**Kick-off: ratchet crimping pliers for insulated terminals**

Panel builders and vehicle electricians buy our cutters but go elsewhere for a crimping tool. We want hand-held ratchet crimping pliers, sold through industrial dealers, 10,000 a year.

**The work**
- Red, blue and yellow insulated terminals to DIN 46237, for 0.5 to 6 mm² wire, without changing anything on the tool. Sleeves up to 7 mm across must go in from the side.
- Crimps must hold the terminal makers' pull-out loads.
- The largest terminal needs about 8 kN, but only over the last 0.2 mm. The hand may give at most 300 N, 25 mm from the handle ends.
- The same 300 N on something hard caught in the jaws must not damage the tool.

**In the hand**
- The tool must not let go until the jaws are within 0.2 mm of fully closed. A stroke begun wrongly must be released without tools.
- It must hold each terminal lightly while the other hand feeds in the wire.
- It opens by itself, to no more than 110 mm across the backs of the handles at the forefinger.
- It is no longer than 275 mm, to fit a tool roll, and no heavier than 650 g.

**Service**
- It lives in damp vans and must not rust there.
- Users must be able to take up wear with a common key.

**Cost and making**
- Factory cost is at most 18 euros.
- We are a hand-tool works. Assembly is bench work with hand tools, and there is money for one set of tooling per piece, so no left- and right-hand versions.

The designer's answer:

**What 8 kN asks of a 300 N hand**

The largest terminal sets the force, so its nest goes nearest the pivot, at 20 mm. The other two sit at 31.7 and 41 mm. With the largest at the tip, the same hand would give it only half the force.

Plain pliers are the first thing to try. At the full 275 mm, with 46 mm of jaw and the hand 25 mm from the end, the lever is about 204 mm. That gives 204/20 = 10:1, so 8 kN takes 800 N. It fails.

A compound lever with a steady 46:1 has the force but not the travel. The largest nest must open by 5.7 mm, and 5.7 × 46 is over 260 mm of hand movement, against a span of 110 mm.

The force is needed only at the end, so I choose a toggle: fast and weak at first, slow and strong when nearly straight.

**The toggle**

The moving jaw turns on the frame at pin A. The handle turns on the jaw at pin B, 35.4 mm away. A link props the handle's knee, pin C, against an axle in the frame. B to C is 20.9 mm and the link is 24.5 mm.

At the last ratchet notch the knee is 14° short of straight. The hand's lever about B is 143 mm and the link's is 20.9 × sin 14° = 5.1 mm, so the link carries 28 times the hand force. Passed on to the jaw at B, that force acts 33.8 mm from A: 28 × 33.8/20 = 47, or 46:1 after the hand's own push is taken off. At release, near 9°, the ratio is about 74:1.

A toe on the link meets the moving jaw's eye with the knee still about 6° short of straight, so the tool cannot lock over centre.

**Where the force runs**

At 8 kN the link carries 8000 × 20/33.8 = 4.7 kN and pin A 11.7 kN. The fixed jaw hangs on two pins 40 mm apart, and the front one takes 9.3 kN.

The frame and the handle are each two flat plates of 42CrMo4, 2.66 mm thick and 8.3 mm apart, with the 8 mm jaws between them. The front pin bears on the frame with 9300/(2 × 2.66 × 8) = 219 MPa. A folded channel would also do, but it needs bending tools. Two identical plates need one die, and the cost aim settles it. The near frame plate therefore carries two tapped holes that it never uses.

Pins A and B and the front jaw pin fit 8 mm holes; C and the rear jaw pin fit 6 mm holes. At 6 mm the front pin would bend at about 800 MPa in a crimp; at 8 mm it bends at about 340 MPa. C bends at about 400 MPa, so the small pins are hardened bearing steel. The large ones are hardened C45. Snap rings hold them, because riveting needs a press and the bench has hand tools.

**Three nests in two jaws**

Exchangeable dies would add pockets, screws and pieces, and the brief wants nothing changed. The nests are formed in the jaws. Each has a 0.5 mm bell mouth at the far face, a 4.5 mm conductor zone, then a ramp, then a higher zone that closes the sleeve round the insulation. Raised pads widen the jaws to 10.5 mm, and to 12.5 mm at the yellow nest, to make room for both.

Closed conductor heights are 2.5, 2.9 and 3.9 mm over the sleeve. I size each section at about four fifths of barrel, sleeve and largest wire together. Punches on the upper jaw enter troughs in the lower one, so the sleeve cannot escape sideways.

**A ratchet that works both ways**

The link carries nine notches, 5.3° apart, on an arc about the knee. With seven, the yellow nest would stand only 5.9 mm open at the first click and pinch a 7 mm sleeve before the wire is in. The pawl sits in the handle, and its spring points its nose at the knee. There the nose reaches in to a radius of 20.7 mm while the tooth tips stand at 22.3 mm, so it can pass only when tilted. One corner wedges if the hand lets go while closing, the other if it squeezes again while opening. Past the last tooth the pawl swings free and the tool may open. A finger tab on the pawl breaks off a wrong stroke.

The teeth fill only the far 4 mm of the gap. The pawl's tab, tail and spring pass in front of them.

**Opening, and how far**

A tension spring pulls an ear on the link and folds the knee. It has a lever of about 12 mm there even when the toggle is nearly straight. Opening ends when the moving jaw's back meets a heel on the fixed jaw, after 16.6°. The pawl has then just cleared the first tooth; at 12° it would still sit on the teeth. A wider stop would clear bigger sleeves but spread the handles further.

**Taking up wear**

The link turns on a cam 1 mm off the axle's centre. A ten-notch wheel turns the axle, and an M3 screw in one of two holes locks it. The holes are one and a half notches apart, and the wheel can be turned over, which gives 9° steps. Each moves the link's pivot by at most 0.16 mm.

**Making 10,000 a year**

- **Plates:** blanked from strip, pivot holes reamed, hardened, then nickel and chrome plated against damp. Small holes near an edge are drilled.
- **Jaws:** investment cast in 42CrMo4. Only the bores and conductor nests are cut. Recesses keep the sections even.
- **Link and pawl:** metal injection moulded, since milling teeth and ears on each would cost more. The link has a flat far face to sinter on.
- **Pins, axle and anchors:** turned from bar. The wheel is stamped, and the springs are coiled from wire.
- **Grips:** one polypropylene moulding fits both handles.
- **Bought:** snap rings and the M3 × 4 screw.

**Order of assembly**

1. Lay down the far frame plate with the axle, spring anchor, pin A and the two jaw pins. Add the pins' far rings.
2. Lay on both jaws and the link, then the near frame plate and its rings.
3. Fit pins B and C and the far handle plate with its rings.
4. Add the pawl pin, handle anchor, pawl and its spring, then the near handle plate and rings.
5. Hook on the opening spring.
6. Fit the setting wheel and turn it until the empty tool takes 110 to 200 N to release. Lock it.
7. Oil the joints and push on the grips.

**Check against the brief**

- **7 mm sleeve enters:** met. The yellow nest opens to 3.9 + 5.7 = 9.6 mm.
- **Pull-out:** to be tested, with tools already set. I estimate that play and give leave crimps up to 0.17 mm high.
- **8 kN from 300 N:** to be tested. It takes 8000/46 = 174 N without friction at the last notch, and I estimate 230 N with it. Where the last 0.2 mm begins, the ratio is about 42:1, which makes these 190 N and some 250 N.
- **300 N on a hard object:** missed. 300 × 74 is 22 kN, perhaps 18 kN after friction. With a 6 mm front pin, bearing at the frame's front hole would reach about 658 MPa, where I expect its edge to yield locally, and the pin would be near its limit. At 8 mm the hole sees 494 MPa. Pin A must grow too before release, as its holes reach 26300/(2 × 2.66 × 8) = 618 MPa. A 10 mm pin would bring them to 494 MPa but leave the moving jaw's eye only 3 mm of wall. So a bigger eye has to be worked out, with the jaw's back, the heel and the hollow in the fixed jaw that follow it, and then the mass. The model still has pin A at 8 mm.
- **Release within 0.2 mm:** to be tested under load, where play and give add to it. The geometry alone gives about 0.09 mm at the jaws' tip, the worst place. Crimps 0.17 mm high would leave little room, and the tip may stand further open, so play and give have to be worked out there before release. If they are too much, the tool needs closer fits or a stronger setting.
- **Wrong stroke released without tools:** met, by the tab. Lifted 20° from a notch, the nose stands 22.9 mm from the knee, clear of the tooth tips at 22.3 mm.
- **Light hold on every terminal:** met. At the first notch the yellow nest stands 3.9 + 20 × sin 8.7° = 6.9 mm open, and about 6.4 mm once the tool is set. So a 7 mm sleeve is squeezed by 0.6 mm at most, as much as one notch takes up at the red nest. Red and blue are held at later notches.
- **Opens by itself:** to be tested. It relies on oiled joints.
- **Span of 110 mm:** met. It is about 96 mm at the forefinger as drawn, and 96 + 5 = 101 mm once set. It is wider further back, about 113 mm at mid-grip before setting.
- **275 mm long:** met, 246 mm.
- **650 g:** to be weighed with the larger pin A and its eye. The specification is 550 g, and my estimate from the pieces as drawn, 588 g, leaves 62 g for them.
- **Damp:** to be tested. The blackened pieces depend on oil. So do the springs, which are bare steel in the model and must change to stainless wire.
- **Wear taken up with a common key:** met, with a 2 mm hexagon key.
- **18 euros:** not costed. This stays open until the pieces, their finishes and the bench time are priced.

One more trade-off: the moving jaw has only 4.5 mm of wall round pin B at its thinnest, which keeps the jaw slim.

design.py (build123d, millimetres) builds the pieces and their assembly, and ends with product, the parts list, where each made piece names the folder of its shop programs. Its other words: bodies: what moves as one, the first standing still; joins: how the copies of a body hold; joints: a tree, each at 0 in the pose drawn; after: joints that move first; holds_by: the pair that keeps a setting, or hand, or load; stops: copies that meet at the end of a range; loops: pins that close a linkage; springs: their two ends; order: each copy with the way it comes from, and how far; show: about six seconds of the product at work; stands: false if it is held, hung or bolted down; comes_out: pulls right out; yearly: how many are made in a year; spec: the ratings, loads, sizes and flows of such a product.

FILE: design.py
"""Ratchet crimping pliers for insulated terminals of 0.5 to 6 mm2."""
from math import acos, atan2, degrees, radians, tan

from build123d import *


def polar(length, angle):
    return Vector(length, 0).rotate(Axis.Z, angle)


def swung(x, y, angle):
    return tuple(Vector(x, y).rotate(Axis.Z, angle))[:2]


def bearing(v):
    return degrees(atan2(v.Y, v.X))


# Thicknesses
PLATE_T = 2.66  # 12 gauge strip
JAW_T = 8
GAP = JAW_T + 0.3  # between the plates
FACE = GAP / 2 + PLATE_T  # outer face of a plate, from the middle plane

# Pivots: x runs toward the grips, y toward the back of the frame
A = Vector(0, 0)  # moving jaw on the frame
B = Vector(25, -25)  # handle on the moving jaw
C = Vector(39, -9.5)  # knee of the toggle
D = Vector(49.5, 12)  # eccentric axle
JAW_PINS = [Vector(-18, 13), Vector(22, 16.5)]
PAWL_AT = Vector(65.5, -10.5)
FRAME_ANCHOR, HANDLE_ANCHOR = Vector(6.5, 30), Vector(61, -22.5)
SQUEEZE, SPREAD = 4.6, -51  # the handle's turn on the jaw, to fully shut and to open, where the pawl clears the first tooth and a hand spans the grips

# Pins, by the size of their holes
LARGE, SMALL, PAWL_PIN, FRAME_ANCHOR_D, HANDLE_ANCHOR_D = 8, 6, 4, 3, 3.5
JAW_PIN_HOLES = LARGE, SMALL  # the front pin carries more than the crimp force
PLAY, PIN_L, CHAMFER, DOME = 0.1, 19, 0.3, 1
DOME_R = ((PAWL_PIN - PLAY) ** 2 / 4 + DOME**2) / (2 * DOME)
ANCHOR_BODY, NECK_W = 5, 6.6  # shoulders that space the plates, and a neck between them
FRAME_NECK, HANDLE_NECK = 2, 1.5  # each spring's loop turns freely on its neck
RINGS = {LARGE: (7.6, 0.9, 0.8, 10.4, 3.6), SMALL: (5.7, 0.8, 0.7, 8.2, 3.2)}  # DIN 471 groove and its width; the ring's thickness, outside and gap
RING_OFFSET = 0.3  # a ring thins toward its gap
RING_Z = FACE + PLAY  # the far ends have rings too

# Pressure setting: a notched wheel turns the eccentric, and a screw in one of two holes locks it
AXLE, SPOT_D = 7.5, 1.4
CAM, CAM_W, THROW, FLATS = 10, JAW_T, 1, 4.4
SCREW, SCREW_PITCH, SCREW_R, SCREW_ANGLE = 3, 0.5, 10, 128  # M3
SCREW_L, HEAD_D, HEAD_H, KEY = 4, 5.7, 1.65, 2  # ISO 7380, class 10.9; it engages as far as a full nut is high
WHEEL_R, WHEEL_T, WHEEL_BORE, WHEEL_SLOT, WHEEL_NOTCHES, NOTCH_R = 11, 1.52, 7.6, 4.5, 10, 1.6
WHEEL_PITCH = 360 / WHEEL_NOTCHES
WHEEL_SKEW = WHEEL_PITCH * 5 / 8  # of the notches to the flats: turned over, the wheel gives quarter steps
WHEEL_NOTCH = [(WHEEL_R, -NOTCH_R, 0.5), (SCREW_R - NOTCH_R, -NOTCH_R, 1.4), (SCREW_R - NOTCH_R, NOTCH_R, 1.4), (WHEEL_R, NOTCH_R, 0.5)]
WHEEL_OUTLINE = [(*swung(x, y, k * WHEEL_PITCH + WHEEL_SKEW), r) for k in range(WHEEL_NOTCHES) for x, y, r in WHEEL_NOTCH]
SCREW_HOLES = [D + polar(SCREW_R, SCREW_ANGLE + k * WHEEL_PITCH) for k in (0, 1.5)]  # the second gives half steps
SETTING = SCREW_ANGLE - 4 * WHEEL_PITCH + WHEEL_SKEW  # the wheel's zero: with the pins centred and no load, the lands just meet
CAM_AT = D + polar(THROW, SETTING)


def jaw_turn(handle):
    """How far the jaw opens when the handle is turned on it."""
    knee = B + (C - B).rotate(Axis.Z, handle)
    spread = acos((knee.length**2 + CAM_AT.length**2 - (CAM_AT - C).length ** 2) / (2 * knee.length * CAM_AT.length))
    return bearing(CAM_AT) - degrees(spread) - bearing(knee)


# Grip: x runs along it from its mouth, y outward from its inner face
GRIP_L, WALL, CORNER = 105.5, 1.9, 0.8
DRAFT = tan(radians(0.6))  # the grip tapers all along to leave its mould
CREASE, WAIST, CROWN = 2.2, 42, 8
GRIP_BACK = {CREASE: 24, WAIST: 19, GRIP_L: 18.3}
END_WALL, END_SPHERE, END_R = 2.9, 70, 1.2
GUARD_SLANT, GUARD_HALF, GUARD_WIDEST, GUARD_H = 20.5, 13.5, 18, 34
RIM_X, RIM_SLANT, RIM_H, RIM_W = 1.7, 17.5, 35, 2.8
SLIT_W, SLIT_END, LEAD_IN = 7, 74, (1.5, 7)
MARK_X, MARK_D, MARK_DEPTH = 99.5, 5, 0.2
LUG_X, LUG_OUT, LUG_R = (8, 18), 0.3, 1.4
TANG_L, TANG_R, LEDGE = 94, 3, 2.4
TANG_BACK = {CREASE: 19, WAIST: 13.5, GRIP_L - END_WALL: 12}
TONGUE_L, TONGUE_T, TONGUE_Y = 15, 1.4, 7.5  # spaces the ends of the plates
TONGUE_POINT = (2.5, 5)  # across and along: it parts those ends, which the slit wall presses together on its way over the lugs
CHEEK, CRUSH = tan(radians(20)), 0.04  # under each ledge a sloping cheek wedges the plate's face, and takes its draft from the tang's taper
GATE_R, GATE_DEPTH = 1.6, 0.4  # a dimple round the gate
FRAME_GRIP = Pos(93.5, 4.5) * Rot(0, 0, 0.6)
HANDLE_GRIP = Pos(89.5, -7.3) * Rot(0, 0, -5.8) * Rot(180, 0, 0)


def tang(grip):
    """Corners of a plate where it wedges in its grip, with the lug that snaps into the grip's window."""
    inner = lambda x, r: (x, WALL + x * DRAFT, r)
    taper = (TANG_BACK[GRIP_L - END_WALL] - TANG_BACK[WAIST]) / (GRIP_L - END_WALL - WAIST)
    corners = [inner(0, 20), inner(LUG_X[0], 0.5), *((x, -LUG_OUT, LUG_R) for x in LUG_X), inner(LUG_X[1], 0.5), inner(TANG_L, TANG_R),
               (TANG_L, TANG_BACK[WAIST] + taper * (TANG_L - WAIST), TANG_R), (WAIST, TANG_BACK[WAIST], 20)]
    return [(*tuple((grip * Pos(x, y)).position)[:2], r) for x, y, r in corners]


# Plates: corners as (x, y, radius), holes as (centre, diameter)
FRAME_OUTLINE = [(1, 34.5, 9), (-26.5, 18, 8), (-26.5, 4.5, 8.5), (-13, 4.5, 4), (-6.5, -13, 10.5), (36, -0.5, 10), *tang(FRAME_GRIP)]
HANDLE_OUTLINE = [(70, -26.5, 80), (6.5, -36, 7.5), (35.5, -1.5, 7.5), *tang(HANDLE_GRIP)]
FRAME_HOLES = [(A, LARGE), *zip(JAW_PINS, JAW_PIN_HOLES), (D, AXLE), (FRAME_ANCHOR, FRAME_ANCHOR_D), *((p, SCREW) for p in SCREW_HOLES)]
HANDLE_HOLES = [(B, LARGE), (C, SMALL), (PAWL_AT, PAWL_PIN), (HANDLE_ANCHOR, HANDLE_ANCHOR_D)]

# Dies: in the jaws, x runs along the line of the nests from pivot A, and y across it
JAW_OPEN, JAW_SHUT = jaw_turn(SPREAD), jaw_turn(SQUEEZE)
DIE_ANGLE = 20
LOWER_ANGLE = DIE_ANGLE - JAW_SHUT
TIP, PAD_STEP, PAD_END = -46, -26.5, -13.5
PAD_H, STEP_H, STEP_SLOPE, PAD_R = 2.5, 2, 15, 0.8
UPPER_PAD, UPPER_BLEND, LOWER_PAD, LOWER_BLEND = 4.4, 1, 7.2, 2.4
LAND, RELIEF, FLOOR = 0.5, 0.5, -2.7  # the lands meet at the tip, and are relieved toward the pivot
FLANK, PUNCH_PLAY = 12, 0.25
BELL, BARREL_L, RAMP = 0.5, 4.5, 2  # from the far face: a bell mouth, the conductor crimp, and a ramp to the insulation crimp
NESTS = [  # x, trough, then (oval, height, gap beside the oval) of the conductor crimp and of the insulation crimp, both over the sleeve
    (-41, 5.7, (4.6, 2.5, 0.9), (4.4, 3.9, 1.5)),  # red terminals to DIN 46237, 0.5 to 1 mm2
    (-31.7, 6.7, (5.4, 2.9, 0.9), (4.8, 4.1, 1.6)),  # blue, 1.5 to 2.5 mm2
    (-20, 9, (7.4, 3.9, 1), (6.2, 5.5, 2.5)),  # yellow, 4 to 6 mm2
]  # a conductor crimp has four fifths of the section of barrel, sleeve and largest wire, and its gap takes the folded sleeve
LABEL_Y, LABEL, LABEL_R, SIGN_DEPTH = 7.8, (5.7, 3.6), 1.4, 0.4
DOT_Y, DOT_D, DOT_PITCH, DASH_L = -5.5, 1.6, 2.8, 3.3

# Jaws
EDGE_R, ROOT_R = 0.5, 0.5
HUB_R, HUB_PLAY, THROAT_R = 8, 0.8, 3  # round pivot A, and the blend from that eye to the land
BACK_ANGLE, BACK_L = -66.5, 28  # the moving jaw's back
DRIVE_EYE = [(38, -28.5, HUB_R), (*swung(BACK_L, HUB_R, BACK_ANGLE), THROAT_R)]  # between the handle plates its wall round pin B grows from 4.5 to 7.7
HEEL_L, HEEL_ANGLE = 13, BACK_ANGLE + JAW_OPEN - JAW_SHUT  # that back stops on this heel of the fixed jaw
FIXED_OUTLINE = [(TIP, LAND, 0), (-HUB_R - HUB_PLAY, LAND + RELIEF, 2), (-7.5, 4, 0), (*swung(0, HUB_R, HEEL_ANGLE), 0), (*swung(HEEL_L, HUB_R, HEEL_ANGLE), 0),
                 (30, 0, 6), (34.5, 11.5, 6), (-11, 27.5, 8), (-29.5, 21.5, 90), (TIP, 11, 3)]
MOVING_OUTLINE = [(TIP, LAND, 0), (TIP, -14, 4), (-19.5, -32, 165), (15.5, -41.5, HUB_R), *DRIVE_EYE,
                  (*swung(-20, HUB_R, BACK_ANGLE), HUB_R), (-8.3, LAND, THROAT_R)]
FIXED_HOLES = [p.rotate(Axis.Z, -DIE_ANGLE) for p in JAW_PINS]
MOVING_HOLES = [A, B.rotate(Axis.Z, -LOWER_ANGLE)]
FIXED_WEB = [(-7, 15.5, 2), (19, 6, 2), (21.5, 13, 2), (-4.5, 22.5, 2)]
MOVING_WEB = [(-43.5, -13.5, 3), (-18.5, -29.5, 130), (9, -38.5, 0), (17.5, -27.5, 0), (11.5, -12.5, 1)]
WEB_DEPTH, WEB_BOSS_R, WEB_R = 2, 10, 0.8

# Ratchet: the pawl's spring turns its nose toward the knee, where it is too long to pass the teeth. One corner of the nose
# wedges on the way shut and the other on the way open, so the tool must be shut fully, and then opened fully
PAWL_TILT, NOSE_HALF = 28, 9.5  # a corner's angle from the knee when it wedges, and from the middle of the nose
NOSE_L, NOSE_R, NOSE_HOLLOW = 6, 0.25, 0.15
NOSE_SIDE = [(-4.7, 0.85, 0.5), (-2.5, 1.8, 0)]  # waisted to clear the next tooth
NOTCHES, TOOTH_PITCH, TOOTH_H, TOOTH_FLANK, TOOTH_R, END_LAND = 9, 5.3, 0.9, 40, 0.2, 1.4
PAWL_ANGLE = bearing(PAWL_AT - C) + PAWL_TILT
LAST_ROOT = PAWL_AT - C - polar(NOSE_L, PAWL_ANGLE)  # from the knee; the nose sits here
PAWL_RIDE, PAWL_LIFT, PAWL_REST = 11, 20, -PAWL_TILT - NOSE_HALF  # from the notch: on the teeth, freed by the tab, and at rest
PAWL_TRAIL = 2 * PAWL_REST - PAWL_RIDE  # on the teeth on the way open

# Link and pawl: the teeth lie at the far face, and the pawl's tab, tail and spring pass in front of them
LINK_R, LINK_T, SECTOR_T, SECTOR_BACK = 7.5, 6, 4, Vector(17.5, 18.5)
BOSS_WALL = 1.8  # round the link's bores, where it fills the room between the plates
CLEAR_R = 16  # the clear spaces at both ends of the teeth
TOE = Vector(-1.2, -17)  # stops on the moving jaw's end well after the pawl has let go, and keeps the knee 6 degrees short of straight
EAR, EAR_R, EAR_T, EAR_HOLE = polar(13, 62), 2.6, 3, 2
PAWL_HUB, PAWL_BORE = 7.2, 5
TAB_L, TAB_W, TAB_T, TAB_ANGLE, TAB_RIBS, RIB_SPREAD, RIB_R = 6.2, 4, 3.2, 94, 4, 140, 0.5
TAIL_L, TAIL_Z, TAIL_T, TAIL_R, TAIL_HOLE = 4.8, 2, 1.2, 1.3, 1
TAIL = polar(TAIL_L, bearing(HANDLE_ANCHOR - PAWL_AT) - PAWL_REST)  # at rest it points at the anchor


def hooked(wire, outside, anchor, neck, eye, z=0):
    """A tension spring with one loop round an anchor's neck and the other through an eye."""
    level = Vector(0, 0, z)
    return wire, outside, anchor - (eye - anchor).normalized() * (neck + wire) / 2 + level, eye + level


OPENING_SPRING = hooked(1, 6, FRAME_ANCHOR, FRAME_NECK, CAM_AT + EAR)
PAWL_SPRING = hooked(0.3, 2.5, HANDLE_ANCHOR, HANDLE_NECK, PAWL_AT + TAIL, TAIL_Z)

FAR = Plane.XY.offset(-JAW_T / 2)  # the far face of the jaws and the link
ON_TOP, BELOW = (Align.CENTER, Align.CENTER, Align.MIN), (Align.CENTER, Align.CENTER, Align.MAX)


def outline(corners):
    with BuildSketch() as flat:
        with BuildLine():
            FilletPolyline([c[:2] for c in corners], radius=[c[2] for c in corners], close=True)
        make_face()
    return flat.sketch


def plate(corners, holes):
    with BuildPart() as part:
        with BuildSketch():
            add(outline(corners))
            for centre, d in holes:
                with Locations(centre):
                    Circle(d / 2, mode=Mode.SUBTRACT)
        extrude(amount=PLATE_T)
    return part.part


def make_frame_plate():
    return plate(FRAME_OUTLINE, FRAME_HOLES)


def make_handle_plate():
    return plate(HANDLE_OUTLINE, HANDLE_HOLES)


def jaw_blank(corners, width, blend):
    """A jaw's flat body with the two-step pad that carries its nests."""
    with BuildPart() as pad:
        with Locations((TIP, 0)):
            Box(2 * (PAD_END - TIP + blend + 0.2), 2 * (width + blend + 0.2), JAW_T)
        with BuildSketch(Plane.XY.offset(JAW_T / 2)):
            with Locations((TIP, 0)):
                RectangleRounded(2 * (PAD_END - TIP), 2 * width, PAD_R)
        extrude(amount=PAD_H)
        fillet(pad.edges(Select.LAST).group_by(Axis.Z)[0], blend)
        with BuildSketch(Plane.XY.offset(JAW_T / 2 + PAD_H)):
            with Locations(((PAD_STEP + PAD_END) / 2, 0)):
                RectangleRounded(PAD_END - PAD_STEP, 2 * width, PAD_R)
        extrude(amount=STEP_H, taper=STEP_SLOPE)
        extrude(outline(corners), 2 * JAW_T, both=True, mode=Mode.INTERSECT)
    with BuildPart() as blank:
        extrude(outline(corners), JAW_T / 2, both=True)
        fillet(blank.edges().filter_by(Plane.XY), EDGE_R)
        add(pad.part)
    return blank.part


def recess(web):
    """The hollows on both faces that leave a web within a rim."""
    with BuildPart() as hollows:
        extrude(Pos(Z=JAW_T / 2 - WEB_DEPTH) * web, WEB_DEPTH, dir=(0, 0, 1))
        fillet(hollows.edges().group_by(Axis.Z)[0], WEB_R)
        mirror(about=Plane.XY)
    return hollows.part


def trough_half(trough, y):
    return trough / 2 + (y - FLOOR) * tan(radians(FLANK))


def nest_axis(sleeve):
    return FLOOR + sleeve[2] / 2


def nest_room(nest, side, stock):
    """What the upper (1) or lower (-1) die leaves free. All its sections lie on the terminal's axis: flats with half an oval between them."""
    x, trough, barrel, sleeve = nest
    axis, z = nest_axis(sleeve), -JAW_T / 2
    mouth, rough = (barrel[0], barrel[1] + BELL, barrel[2] + BELL), (barrel[0], barrel[1] - 2 * stock, barrel[2])
    zones = [(BELL, mouth, barrel), (BARREL_L, rough, rough), (RAMP, barrel, sleeve), (JAW_T, sleeve, sleeve)]
    with BuildPart() as room:
        for length, *ends in zones:
            for level, (oval, height, gap) in zip((z, z + length), ends):
                flat, away = axis + side * gap / 2, axis - side * JAW_T / 2
                near, far = (trough_half(trough, y) + max(side, 0) for y in (flat, away))  # above, it runs out past the punch
                with BuildSketch(Plane.XY.offset(level)):
                    with BuildLine():
                        FilletPolyline((x + oval / 2, flat), (x + near, flat), (x + far, away), (x - far, away), (x - near, flat), (x - oval / 2, flat), radius=ROOT_R)
                        ThreePointArc((x - oval / 2, flat), (x, axis + side * height / 2), (x + oval / 2, flat))
                    make_face()
            loft(ruled=True)
            z += length
    return room.part


def make_fixed_jaw(stock=0):
    """With stock it is the casting: that much is left on the conductor ovals, and it has no holes."""
    with BuildPart() as jaw:
        add(jaw_blank(FIXED_OUTLINE, UPPER_PAD, UPPER_BLEND))
        Hole(HUB_R + HUB_PLAY)
        add(recess(outline(FIXED_WEB)), mode=Mode.SUBTRACT)
        for x, trough, _, sleeve in NESTS:  # the punches
            foot, root = ((trough_half(trough, y) - PUNCH_PLAY, y) for y in (nest_axis(sleeve), LAND + 2 * RELIEF))
            with BuildSketch(FAR):
                Polygon(*[(x + half, y) for half, y in (foot, root)], *[(x - half, y) for half, y in (root, foot)], align=None)
            extrude(amount=JAW_T + PAD_H + (STEP_H if x > PAD_STEP else 0))
        fillet([e for e in jaw.edges().filter_by(Axis.Z) if e.length > JAW_T and e.center().X < PAD_END and e.is_interior], ROOT_R)
        add([nest_room(nest, 1, stock) for nest in NESTS], mode=Mode.SUBTRACT)
        with BuildSketch(Plane.XY.offset(JAW_T / 2)):  # pockets for the colour code
            with Locations([(n[0], LABEL_Y) for n in NESTS]):
                RectangleRounded(*LABEL, LABEL_R)
        extrude(amount=-SIGN_DEPTH, mode=Mode.SUBTRACT)
        if not stock:
            for centre, d in zip(FIXED_HOLES, JAW_PIN_HOLES):
                with Locations(centre):
                    Hole(d / 2)
    return jaw.part


def make_moving_jaw(stock=0):
    with BuildPart() as jaw:
        add(jaw_blank(MOVING_OUTLINE, LOWER_PAD, LOWER_BLEND))
        with BuildSketch(mode=Mode.PRIVATE) as web:
            add(outline(MOVING_WEB))
            with Locations(MOVING_HOLES[1]):
                Circle(WEB_BOSS_R, mode=Mode.SUBTRACT)
            fillet(web.vertices().sort_by_distance(MOVING_HOLES[1])[:2], 1)
        add(recess(web.sketch), mode=Mode.SUBTRACT)
        add([nest_room(nest, -1, stock) for nest in NESTS], mode=Mode.SUBTRACT)
        red, blue, yellow = (n[0] for n in NESTS)
        with BuildSketch(Plane.XY.offset(JAW_T / 2 + PAD_H)):  # one dot, two dots and a dash name the nests
            with Locations((red, DOT_Y), (blue - DOT_PITCH / 2, DOT_Y), (blue + DOT_PITCH / 2, DOT_Y)):
                Circle(DOT_D / 2)
        with BuildSketch(Plane.XY.offset(JAW_T / 2 + PAD_H + STEP_H)):
            with Locations((yellow, DOT_Y)):
                SlotOverall(DASH_L, DOT_D)
        extrude(amount=-SIGN_DEPTH, mode=Mode.SUBTRACT)
        if not stock:
            with Locations(MOVING_HOLES):
                Hole(LARGE / 2)
    return jaw.part


def sector_corners():
    """The link's thin web about the knee: its edge falls to the clear space, then come the teeth, from the last to the first, and the toe."""
    root, top = LAST_ROOT.length, LAST_ROOT.length + TOOTH_H
    flank = degrees(TOOTH_H * tan(radians(TOOTH_FLANK)) / top)
    angles = [bearing(LAST_ROOT) - k * TOOTH_PITCH for k in range(NOTCHES)]
    last, first = angles[0] + flank + END_LAND, angles[-1] - flank - END_LAND
    teeth = [polar(top, last), *(p for a in angles for p in (polar(top, a + flank), polar(root, a), polar(top, a - flank))), polar(top, first)]
    corners = [(SECTOR_BACK + polar(LINK_R, bearing(CAM_AT - C) + 90), 0), (SECTOR_BACK, 0), (polar(CLEAR_R, 0), 2), (polar(CLEAR_R + 2, last + 3), 2),
               *((p, TOOTH_R) for p in teeth), (polar(CLEAR_R, first - 4), 2), (TOE, 1), (Vector(TOE.X, -LINK_R - 1), 2),
               (polar(LINK_R - 1, bearing(B - C)), 0)]
    return [(p.X, p.Y, r) for p, r in reversed(corners)]


def make_link(stock=0):
    top = CAM_AT - C
    with BuildPart() as link:
        with BuildSketch(FAR):
            SlotCenterPoint(top / 2, top, 2 * LINK_R)
        extrude(amount=LINK_T)
        with BuildSketch(FAR):
            add(outline(sector_corners()))
        extrude(amount=SECTOR_T)
        with BuildSketch() as ear:
            SlotCenterPoint(top + EAR / 2, top + EAR, 2 * EAR_R)
            with Locations(top):
                Circle(LINK_R)
            fillet(ear.vertices().sort_by_distance(top + EAR.normalized() * LINK_R)[:2], EAR_R / 2)
        extrude(amount=EAR_T / 2, both=True)
        for centre, d in ((Vector(), SMALL), (top, CAM)):
            with Locations(centre):
                Cylinder(d / 2 + BOSS_WALL, JAW_T)
                Hole(d / 2 - stock)
        fillet([e for e in link.edges().filter_by(Plane.XY) if e.is_interior and e.length > 2 * LINK_R], ROOT_R)
        with Locations(top + EAR):
            Hole(EAR_HOLE / 2)
    return link.part


def make_pawl():
    tab, corner = polar(TAB_L, TAB_ANGLE), polar(-NOSE_L, -NOSE_HALF)
    side = [(corner.X, corner.Y, NOSE_R), *NOSE_SIDE]
    with BuildPart() as pawl:
        with BuildSketch():
            Circle(PAWL_HUB / 2)
            add(outline([(corner.X + NOSE_HOLLOW, 0, 0), *((x, -y, r) for x, y, r in side), *reversed(side)]), rotation=PAWL_ANGLE + NOSE_HALF)
        extrude(amount=JAW_T / 2, both=True)
        with BuildSketch(FAR.offset(JAW_T)):
            SlotCenterPoint(tab / 2, tab, TAB_W)
            with Locations(tab), PolarLocations((TAB_W - RIB_R) / 2, TAB_RIBS, TAB_ANGLE - RIB_SPREAD / 2, RIB_SPREAD, endpoint=True):
                Circle(RIB_R)  # ribs for the finger
        extrude(amount=-TAB_T)
        with BuildSketch(Plane.XY.offset(TAIL_Z)):
            SlotCenterPoint(TAIL / 2, TAIL, 2 * TAIL_R)
            with Locations(TAIL):
                Circle(TAIL_HOLE / 2, mode=Mode.SUBTRACT)
        extrude(amount=TAIL_T / 2, both=True)
        Hole(PAWL_BORE / 2)
    return pawl.part


def turned(half):
    """A piece that is the same at both ends, from its (radius, z) corners above the middle plane."""
    with BuildPart() as part:
        with BuildSketch(Plane.XZ):
            Polygon(*[(r, -z) for r, z in reversed(half)], *half, align=None)
        revolve(axis=Axis.Z)
    return part.part

def make_pin(hole):
    groove, width = RINGS[hole][:2]
    r, end = (hole - PLAY) / 2, PIN_L / 2
    return turned([(r, RING_Z), (groove / 2, RING_Z), (groove / 2, RING_Z + width), (r, RING_Z + width), (r, end - CHAMFER), (r - CHAMFER, end), (0, end)])


def make_anchor(hole, neck):
    r, body = (hole - PLAY) / 2, ANCHOR_BODY / 2
    return turned([(neck / 2, NECK_W / 2), (body, NECK_W / 2), (body, GAP / 2), (r, GAP / 2), (r, FACE - CHAMFER), (r - CHAMFER, FACE), (0, FACE)])

def make_pawl_pin():
    r, body = (PAWL_PIN - PLAY) / 2, (PAWL_BORE - PLAY) / 2
    with BuildPart() as pin:
        with BuildSketch(Plane.XZ):
            with BuildLine():
                Polyline((0, FACE + DOME), (0, 0), (body, 0), (body, GAP / 2), (r, GAP / 2), (r, FACE))
                RadiusArc((0, FACE + DOME), (r, FACE), DOME_R)
            make_face()
            mirror(about=Plane.XZ)
        revolve(axis=Axis.Z)
    return pin.part


def make_eccentric():
    with BuildPart() as axle:
        with Locations((0, 0, FACE)):
            Cylinder((AXLE - PLAY) / 2, 2 * FACE + WHEEL_T, align=BELOW)
            chamfer(axle.edges().filter_by(GeomType.CIRCLE), CHAMFER)
            Cone(0, SPOT_D / 2, SPOT_D / 2, align=BELOW, mode=Mode.SUBTRACT)
        with Locations((THROW, 0)):
            Cylinder((CAM - PLAY) / 2, CAM_W)
        with BuildSketch(Plane.XY.offset(-FACE)):  # flats for the setting wheel
            with GridLocations(0, FLATS + AXLE, 1, 2):
                Rectangle(AXLE, AXLE)
        extrude(amount=-WHEEL_T, mode=Mode.SUBTRACT)
    return axle.part


def make_setting_wheel():
    with BuildPart() as wheel:
        extrude(outline(WHEEL_OUTLINE), WHEEL_T)
        with BuildSketch():
            Circle(WHEEL_BORE / 2)
            Rectangle(WHEEL_R, WHEEL_SLOT, mode=Mode.INTERSECT)
        extrude(amount=WHEEL_T, mode=Mode.SUBTRACT)
    return wheel.part


def make_ring(shaft):
    groove, _, thick, outside, gap = RINGS[shaft]
    with BuildPart() as ring:
        with BuildSketch():
            with Locations((-RING_OFFSET, 0)):
                Circle(outside / 2)
            Circle(groove / 2, mode=Mode.SUBTRACT)
            Rectangle(outside, gap, align=(Align.MIN, Align.CENTER), mode=Mode.SUBTRACT)
        extrude(amount=thick)
    return ring.part


def make_screw():
    with BuildPart() as screw:
        Cylinder(HEAD_D / 2, HEAD_H, align=ON_TOP)
        fillet(screw.edges().sort_by(Axis.Z)[-1], HEAD_D / 4)
        Cylinder(SCREW / 2, SCREW_L, align=BELOW)
        with BuildSketch(Plane.XY.offset(HEAD_H)):
            RegularPolygon(KEY / 2, 6, major_radius=False)
        extrude(amount=-HEAD_H * 2 / 3, mode=Mode.SUBTRACT)
    return screw.part


def make_spring(wire, outside, start, end):
    with BuildPart() as spring:
        with BuildSketch():
            Circle(outside / 2)
            Circle(outside / 2 - wire, mode=Mode.SUBTRACT)
        extrude(amount=(end - start).length)
    return spring.part


def grip_section(x, slant, side, back):
    """Flat toward the other handle, up the side through (z, y) points, and half an ellipse at the back. It leans forward by slant."""
    lean = polar(1, 90 + slant)
    with BuildSketch(Plane((x, 0, 0), x_dir=(0, 0, 1), z_dir=Vector(0, 0, 1).cross(lean))) as section:
        with BuildLine():
            foot, *bends, knee, shoulder, top = (Vector(z, y / lean.Y) for z, y in (*side, (0, back)))
            middle = (knee.Y + shoulder.Y) / 2
            Polyline(foot, *bends, knee)
            if knee.Y < shoulder.Y:
                Bezier(knee, (knee.X, middle), (shoulder.X, middle), shoulder)
            else:
                Line(knee, shoulder)
            Bezier(shoulder, (shoulder.X, top.Y), top, weights=(1, 0.5**0.5, 1))
            mirror(about=Plane.YZ)
            Line(foot, (-foot.X, foot.Y))
        make_face()
    return section.sketch


def grip_half(x):
    return FACE + WALL + (GRIP_L - x) * DRAFT


def grip_body():
    """The outside. It narrows both ways from the back of the guard's rim, where the mould parts."""
    rows = [(0, GUARD_SLANT, 0.1, grip_half(RIM_X) - 0.1, GUARD_HALF - 0.2, GUARD_WIDEST, GUARD_H),
            (RIM_X, RIM_SLANT, RIM_X * DRAFT, grip_half(RIM_X), GUARD_HALF, GUARD_WIDEST, RIM_H),
            *((x, 0, x * DRAFT, grip_half(x), grip_half(x), back - CROWN, back) for x, back in GRIP_BACK.items())]
    with BuildPart() as body:
        for x, slant, inner, foot, half, shoulder, back in rows:
            add(grip_section(x, slant, [(foot - CORNER, inner), (foot, inner + CORNER), (half, shoulder)], back))
        loft(ruled=True)
        with Locations((GRIP_L - 0.05 - END_SPHERE, GRIP_BACK[GRIP_L] / 2)):
            Sphere(END_SPHERE, mode=Mode.INTERSECT)
        fillet(body.faces().filter_by(GeomType.SPHERE).edges(), END_R)
        with Locations(Plane.YZ.offset(GRIP_L + 0.2) * Pos(GRIP_BACK[GRIP_L] / 2, 0)):
            Torus(GATE_R, GATE_DEPTH + 0.2, mode=Mode.SUBTRACT)
    return body.part


def grip_room():
    """The inside: a seat for the plates, between two cheeks and under two ledges, and the hollow of the guard."""
    wide, high = GUARD_HALF - RIM_W, TANG_BACK[CREASE] + WALL
    with BuildPart() as room:
        add(grip_section(-0.3, GUARD_SLANT, [(grip_half(-CROWN) - WALL, WALL - DRAFT), (wide, high - 1), (wide, high), (wide - 0.5, high)], GUARD_H - RIM_W))
        for (x, ledge), back in zip(TANG_BACK.items(), GRIP_BACK.values()):
            half, tight = grip_half(x) - WALL, FACE - CRUSH
            add(grip_section(x, 0, [(half, WALL + x * DRAFT), (half, ledge - (half - tight) / CHEEK), (tight, ledge), (half - LEDGE, ledge)], back - WALL))
        loft(ruled=True)
        with BuildSketch(Plane.YZ.offset(GRIP_L - END_WALL)):
            with Locations((TONGUE_Y, 0)):
                Rectangle(TONGUE_T, GAP)
        extrude(amount=-TONGUE_L, taper=1, mode=Mode.SUBTRACT)
        tip = room.faces(Select.LAST).sort_by(Axis.X)[0]
        chamfer(tip.edges().filter_by(Axis.Y), *TONGUE_POINT, reference=tip)
    return room.part


def grip_openings():
    """The slit that lets the inner wall spread, its lead-in, the window for the lugs, and a round mark."""
    below = Plane((0, 0, 0), x_dir=(1, DRAFT, 0), z_dir=(-DRAFT, 1, 0)).offset(-1)
    with BuildPart() as cut:
        with BuildSketch(below):
            SlotCenterPoint((SLIT_END / 2, 0), (SLIT_END - SLIT_W / 2, 0), SLIT_W)
            Polygon((-2, -FACE), (LEAD_IN[0], -FACE), (LEAD_IN[1], -SLIT_W / 2), (LEAD_IN[1], SLIT_W / 2), (LEAD_IN[0], FACE), (-2, FACE), align=None)
            with Locations((sum(LUG_X) / 2, 0)):
                Rectangle(LUG_X[1] - LUG_X[0] + 0.2, 2 * FACE)
        extrude(amount=WALL + 1.5)
        with BuildSketch(below):
            with Locations((MARK_X, 0)):
                Circle(MARK_D / 2)
        extrude(amount=1 + MARK_DEPTH)
    return cut.part


def make_grip():
    with BuildPart() as grip:
        add(grip_body())
        add(grip_room(), mode=Mode.SUBTRACT)
        add(grip_openings(), mode=Mode.SUBTRACT)
    return grip.part


LIFT = Vector(0, 0, GUARD_HALF)  # the middle plane, above the floor


def at(point, z=0, turn=0, flip=False):
    return Pos(LIFT + point + Vector(0, 0, z)) * Rot(0, 0, turn) * Rot(180 * flip, 0, 0)


def stretched(spring):
    start, end = spring[2:]
    return at(start, turn=bearing(end - start) + 90) * Rot(90, 0, 0)


if __name__ == "__main__":
    frame_plate, handle_plate, grip = make_frame_plate(), make_handle_plate(), make_grip()
    large_pin, small_pin, large_ring, small_ring = make_pin(LARGE), make_pin(SMALL), make_ring(LARGE), make_ring(SMALL)
    assembly = Compound(children=[
        *[at(A, z) * frame_plate for z in (-FACE, GAP / 2)],  # Frame plate
        *[at(A, z) * handle_plate for z in (-FACE, GAP / 2)],  # Handle plate
        at(A, turn=DIE_ANGLE) * make_fixed_jaw(),  # Fixed jaw-1
        at(A, turn=LOWER_ANGLE) * make_moving_jaw(),  # Moving jaw-1
        at(C) * make_link(),  # Link-1
        at(PAWL_AT) * make_pawl(),  # Pawl-1
        at(PAWL_AT) * make_pawl_pin(),  # Pawl pin-1
        *[at(p) * large_pin for p in (A, B, JAW_PINS[0])],  # Large pin
        *[at(p) * small_pin for p in (JAW_PINS[1], C)],  # Small pin
        *[at(p, s * RING_Z, gap, s < 0) * large_ring for p, gap in ((A, 180), (B, 275), (JAW_PINS[0], 245)) for s in (-1, 1)],  # Large ring
        *[at(p, s * RING_Z, gap, s < 0) * small_ring for p, gap in ((JAW_PINS[1], 305), (C, 195)) for s in (-1, 1)],  # Small ring
        at(D, turn=SETTING) * make_eccentric(),  # Eccentric-1
        at(D, -FACE, SETTING, True) * make_setting_wheel(),  # Setting wheel-1
        at(SCREW_HOLES[0], -FACE - WHEEL_T, 0, True) * make_screw(),  # Locking screw, thread lock-1
        at(FRAME_ANCHOR) * make_anchor(FRAME_ANCHOR_D, FRAME_NECK),  # Frame anchor-1
        at(HANDLE_ANCHOR) * make_anchor(HANDLE_ANCHOR_D, HANDLE_NECK),  # Handle anchor-1
        stretched(OPENING_SPRING) * make_spring(*OPENING_SPRING),  # Opening spring-1
        stretched(PAWL_SPRING) * make_spring(*PAWL_SPRING),  # Pawl spring-1
        *[at(A) * place * grip for place in (FRAME_GRIP, HANDLE_GRIP)],  # Grip
    ])

UP, DOWN = [0, 0, 1], [0, 0, -1]
BLACK, ALLOY = "blackened steel", "alloy steel 42CrMo4"
LOCK, UNSCREWED = "Locking screw, thread lock-1", 360 * (SCREW_L / SCREW_PITCH + 1)
CRIMP, YELLOW = 8000, NESTS[-1][0]  # newtons, in the largest nest
made = lambda folder, material, finish=BLACK: {"folder": folder, "material": material, "finish": finish}
ring = lambda d, grams: {"bought": f"snap ring without lugs for shaft {d}, groove {RINGS[d][0]} x {RINGS[d][1]}", "material": "spring steel", "finish": BLACK, "grams": grams, "flexible": True}
hinge = lambda moves, on, point: {"name": moves, "type": "hinge", "on": on, "moves": moves, "at": LIFT + point, "axis": UP}
put = lambda way, *copies: {"put": list(copies), "from": way, "travel": 25}
push_on = lambda copy, place: {"put": [copy], "from": Plane(place).x_dir, "travel": GRIP_L + 20}
move = lambda seconds, **joints: {"move": {**joints, "eccentric": 0}, "seconds": seconds}

product = {
    "name": "Ratchet crimping pliers",
    "yearly": 10000,
    "pieces": {
        "Frame plate": {**made("frame_plate", ALLOY, "satin chrome"),
                        "threads": [{"male": False, "d": SCREW, "pitch": SCREW_PITCH, "from": p, "to": p + Vector(0, 0, PLATE_T)} for p in SCREW_HOLES]},
        "Handle plate": made("handle_plate", ALLOY, "satin chrome"),
        "Fixed jaw": made("fixed_jaw", ALLOY),
        "Moving jaw": made("moving_jaw", ALLOY),
        "Link": made("link", ALLOY),
        "Pawl": made("pawl", ALLOY),
        "Pawl pin": made("pawl_pin", "steel C45"),
        "Large pin": made("large_pin", "steel C45"),
        "Small pin": made("small_pin", "bearing steel 100Cr6"),
        "Eccentric": made("eccentric", "steel C45"),
        "Setting wheel": made("setting_wheel", "steel C45"),
        "Frame anchor": made("frame_anchor", "free-cutting steel 11SMnPb30"),
        "Handle anchor": made("handle_anchor", "free-cutting steel 11SMnPb30"),
        "Opening spring": made("opening_spring", "spring steel", "steel"),
        "Pawl spring": made("pawl_spring", "spring steel", "steel"),
        "Grip": made("grip", "PP", "#6b6e71 plastic"),
        "Large ring": ring(LARGE, 0.2),
        "Small ring": ring(SMALL, 0.12),
        "Locking screw, thread lock": {"bought": f"ISO7380 M{SCREW}x{SCREW_L}"},
    },
    "bodies": {  # the ringed and shouldered pins float in their plates
        "frame": ["Frame plate-1", "Frame plate-2"],
        "jaw": ["Moving jaw-1"],
        "handle": ["Handle plate-1", "Handle plate-2", "Grip-2", "Large pin-2", "Large ring-3", "Large ring-4",
                   "Small pin-2", "Small ring-3", "Small ring-4", "Pawl pin-1", "Handle anchor-1"],
        "link": ["Link-1"],
        "pawl": ["Pawl-1"],
        "eccentric": ["Eccentric-1", "Setting wheel-1"],
        "screw": [LOCK],
    },
    "joins": [[copy, f"{name} plate-{n}", "snap"] for copy, name in (("Grip-1", "Frame"), ("Grip-2", "Handle")) for n in (1, 2)],
    "joints": [
        hinge("jaw", "frame", A),
        # The tab lifts the pawl only to break off a stroke; a full stroke frees it by itself
        {**hinge("handle", "jaw", B), "range": [SPREAD, SQUEEZE], "after": {"pawl": PAWL_LIFT, "eccentric": 0}, "holds_by": ["Pawl-1", "Link-1"]},
        hinge("link", "handle", C),
        # The teeth and the finger swing the pawl through this range against its spring; it has no stops of its own
        {**hinge("pawl", "handle", PAWL_AT), "range": [PAWL_TRAIL, PAWL_LIFT], "after": {"handle": SQUEEZE, "eccentric": 0}},
        {**hinge("screw", "frame", SCREW_HOLES[0]), "type": "screw", "axis": DOWN, "pitch": SCREW_PITCH, "range": [0, UNSCREWED], "comes_out": True},
        {**hinge("eccentric", "frame", D), "after": {"pawl": PAWL_LIFT, "handle": SPREAD / 2, "screw": UNSCREWED}, "holds_by": [LOCK, "Setting wheel-1"]},
    ],
    "loops": [{"between": ["link", "eccentric"], "at": LIFT + CAM_AT, "axis": UP}],
    "stops": [{"joint": "handle", "at": end, "between": ["Moving jaw-1", other]} for end, other in ((SPREAD, "Fixed jaw-1"), (SQUEEZE, "Link-1"))],
    "springs": [
        {"copy": "Opening spring-1", "from": ["frame", LIFT + OPENING_SPRING[2]], "to": ["link", LIFT + OPENING_SPRING[3]]},
        {"copy": "Pawl spring-1", "from": ["handle", LIFT + PAWL_SPRING[2]], "to": ["pawl", LIFT + PAWL_SPRING[3]]},
    ],
    "order": [
        {"put": ["Frame plate-1"]},
        put(UP, "Eccentric-1", "Frame anchor-1", "Large pin-1", "Large pin-3", "Small pin-1"), put(DOWN, "Large ring-1", "Large ring-5", "Small ring-1"),
        put(UP, "Fixed jaw-1"), put(UP, "Moving jaw-1"), put(UP, "Link-1"),
        put(UP, "Frame plate-2"), put(UP, "Large ring-2", "Large ring-6", "Small ring-2"),
        put(UP, "Large pin-2", "Small pin-2"), put(DOWN, "Handle plate-1"), put(DOWN, "Large ring-3", "Small ring-3"),
        put(UP, "Pawl pin-1", "Handle anchor-1"), put(UP, "Pawl-1"), put(UP, "Pawl spring-1"),
        put(UP, "Handle plate-2"), put(UP, "Large ring-4", "Small ring-4"), put([0, 1, 0], "Opening spring-1"),
        # Each tool is set before its screw goes in: the wheel turns the cam toward the knee, by about one and a half notches from zero, until the
        # empty tool takes 110 to 200 N at 25 mm from the tips to release. That takes up the pins' play and preloads the lands; here it stays at zero
        put(DOWN, "Setting wheel-1"), put(DOWN, LOCK),
        push_on("Grip-1", FRAME_GRIP), push_on("Grip-2", HANDLE_GRIP),
    ],
    "show": [
        move(0.2, handle=1.5, pawl=PAWL_RIDE), move(0.5, handle=SQUEEZE), move(0.1, pawl=PAWL_REST),  # squeezed shut, the pawl drops off the last tooth
        move(0.1, handle=0), move(0.2, handle=-5.5, pawl=PAWL_TRAIL), move(1.4, handle=SPREAD), move(0.4, pawl=PAWL_REST),  # the spring opens the tool, and the pawl trails
        move(0.3, handle=-44), move(0.4, handle=-33, pawl=PAWL_RIDE), move(1.9, handle=0.5), move(0.1, pawl=4), move(0.4, handle=0, pawl=0),  # the next crimp, up to the last notch
    ],
    "stands": False,
    "spec": {"size": [245, None, None], "grams": 550,
             # The crimp force rises from nothing, and is this high only in the last 0.2 mm, where the toggle gives 40 to 90 : 1
             "work": [{"drive": "handle", "by": "hand", "out": "jaw", "travel": 16, "newtons": CRIMP * -YELLOW}],
             "loads": [{"joint": "handle", "newtons": 300},
                       {"on": "Fixed jaw-1", "newtons": CRIMP, "way": polar(1, DIE_ANGLE + 90), "at": LIFT + polar(YELLOW, DIE_ANGLE)}]},
}
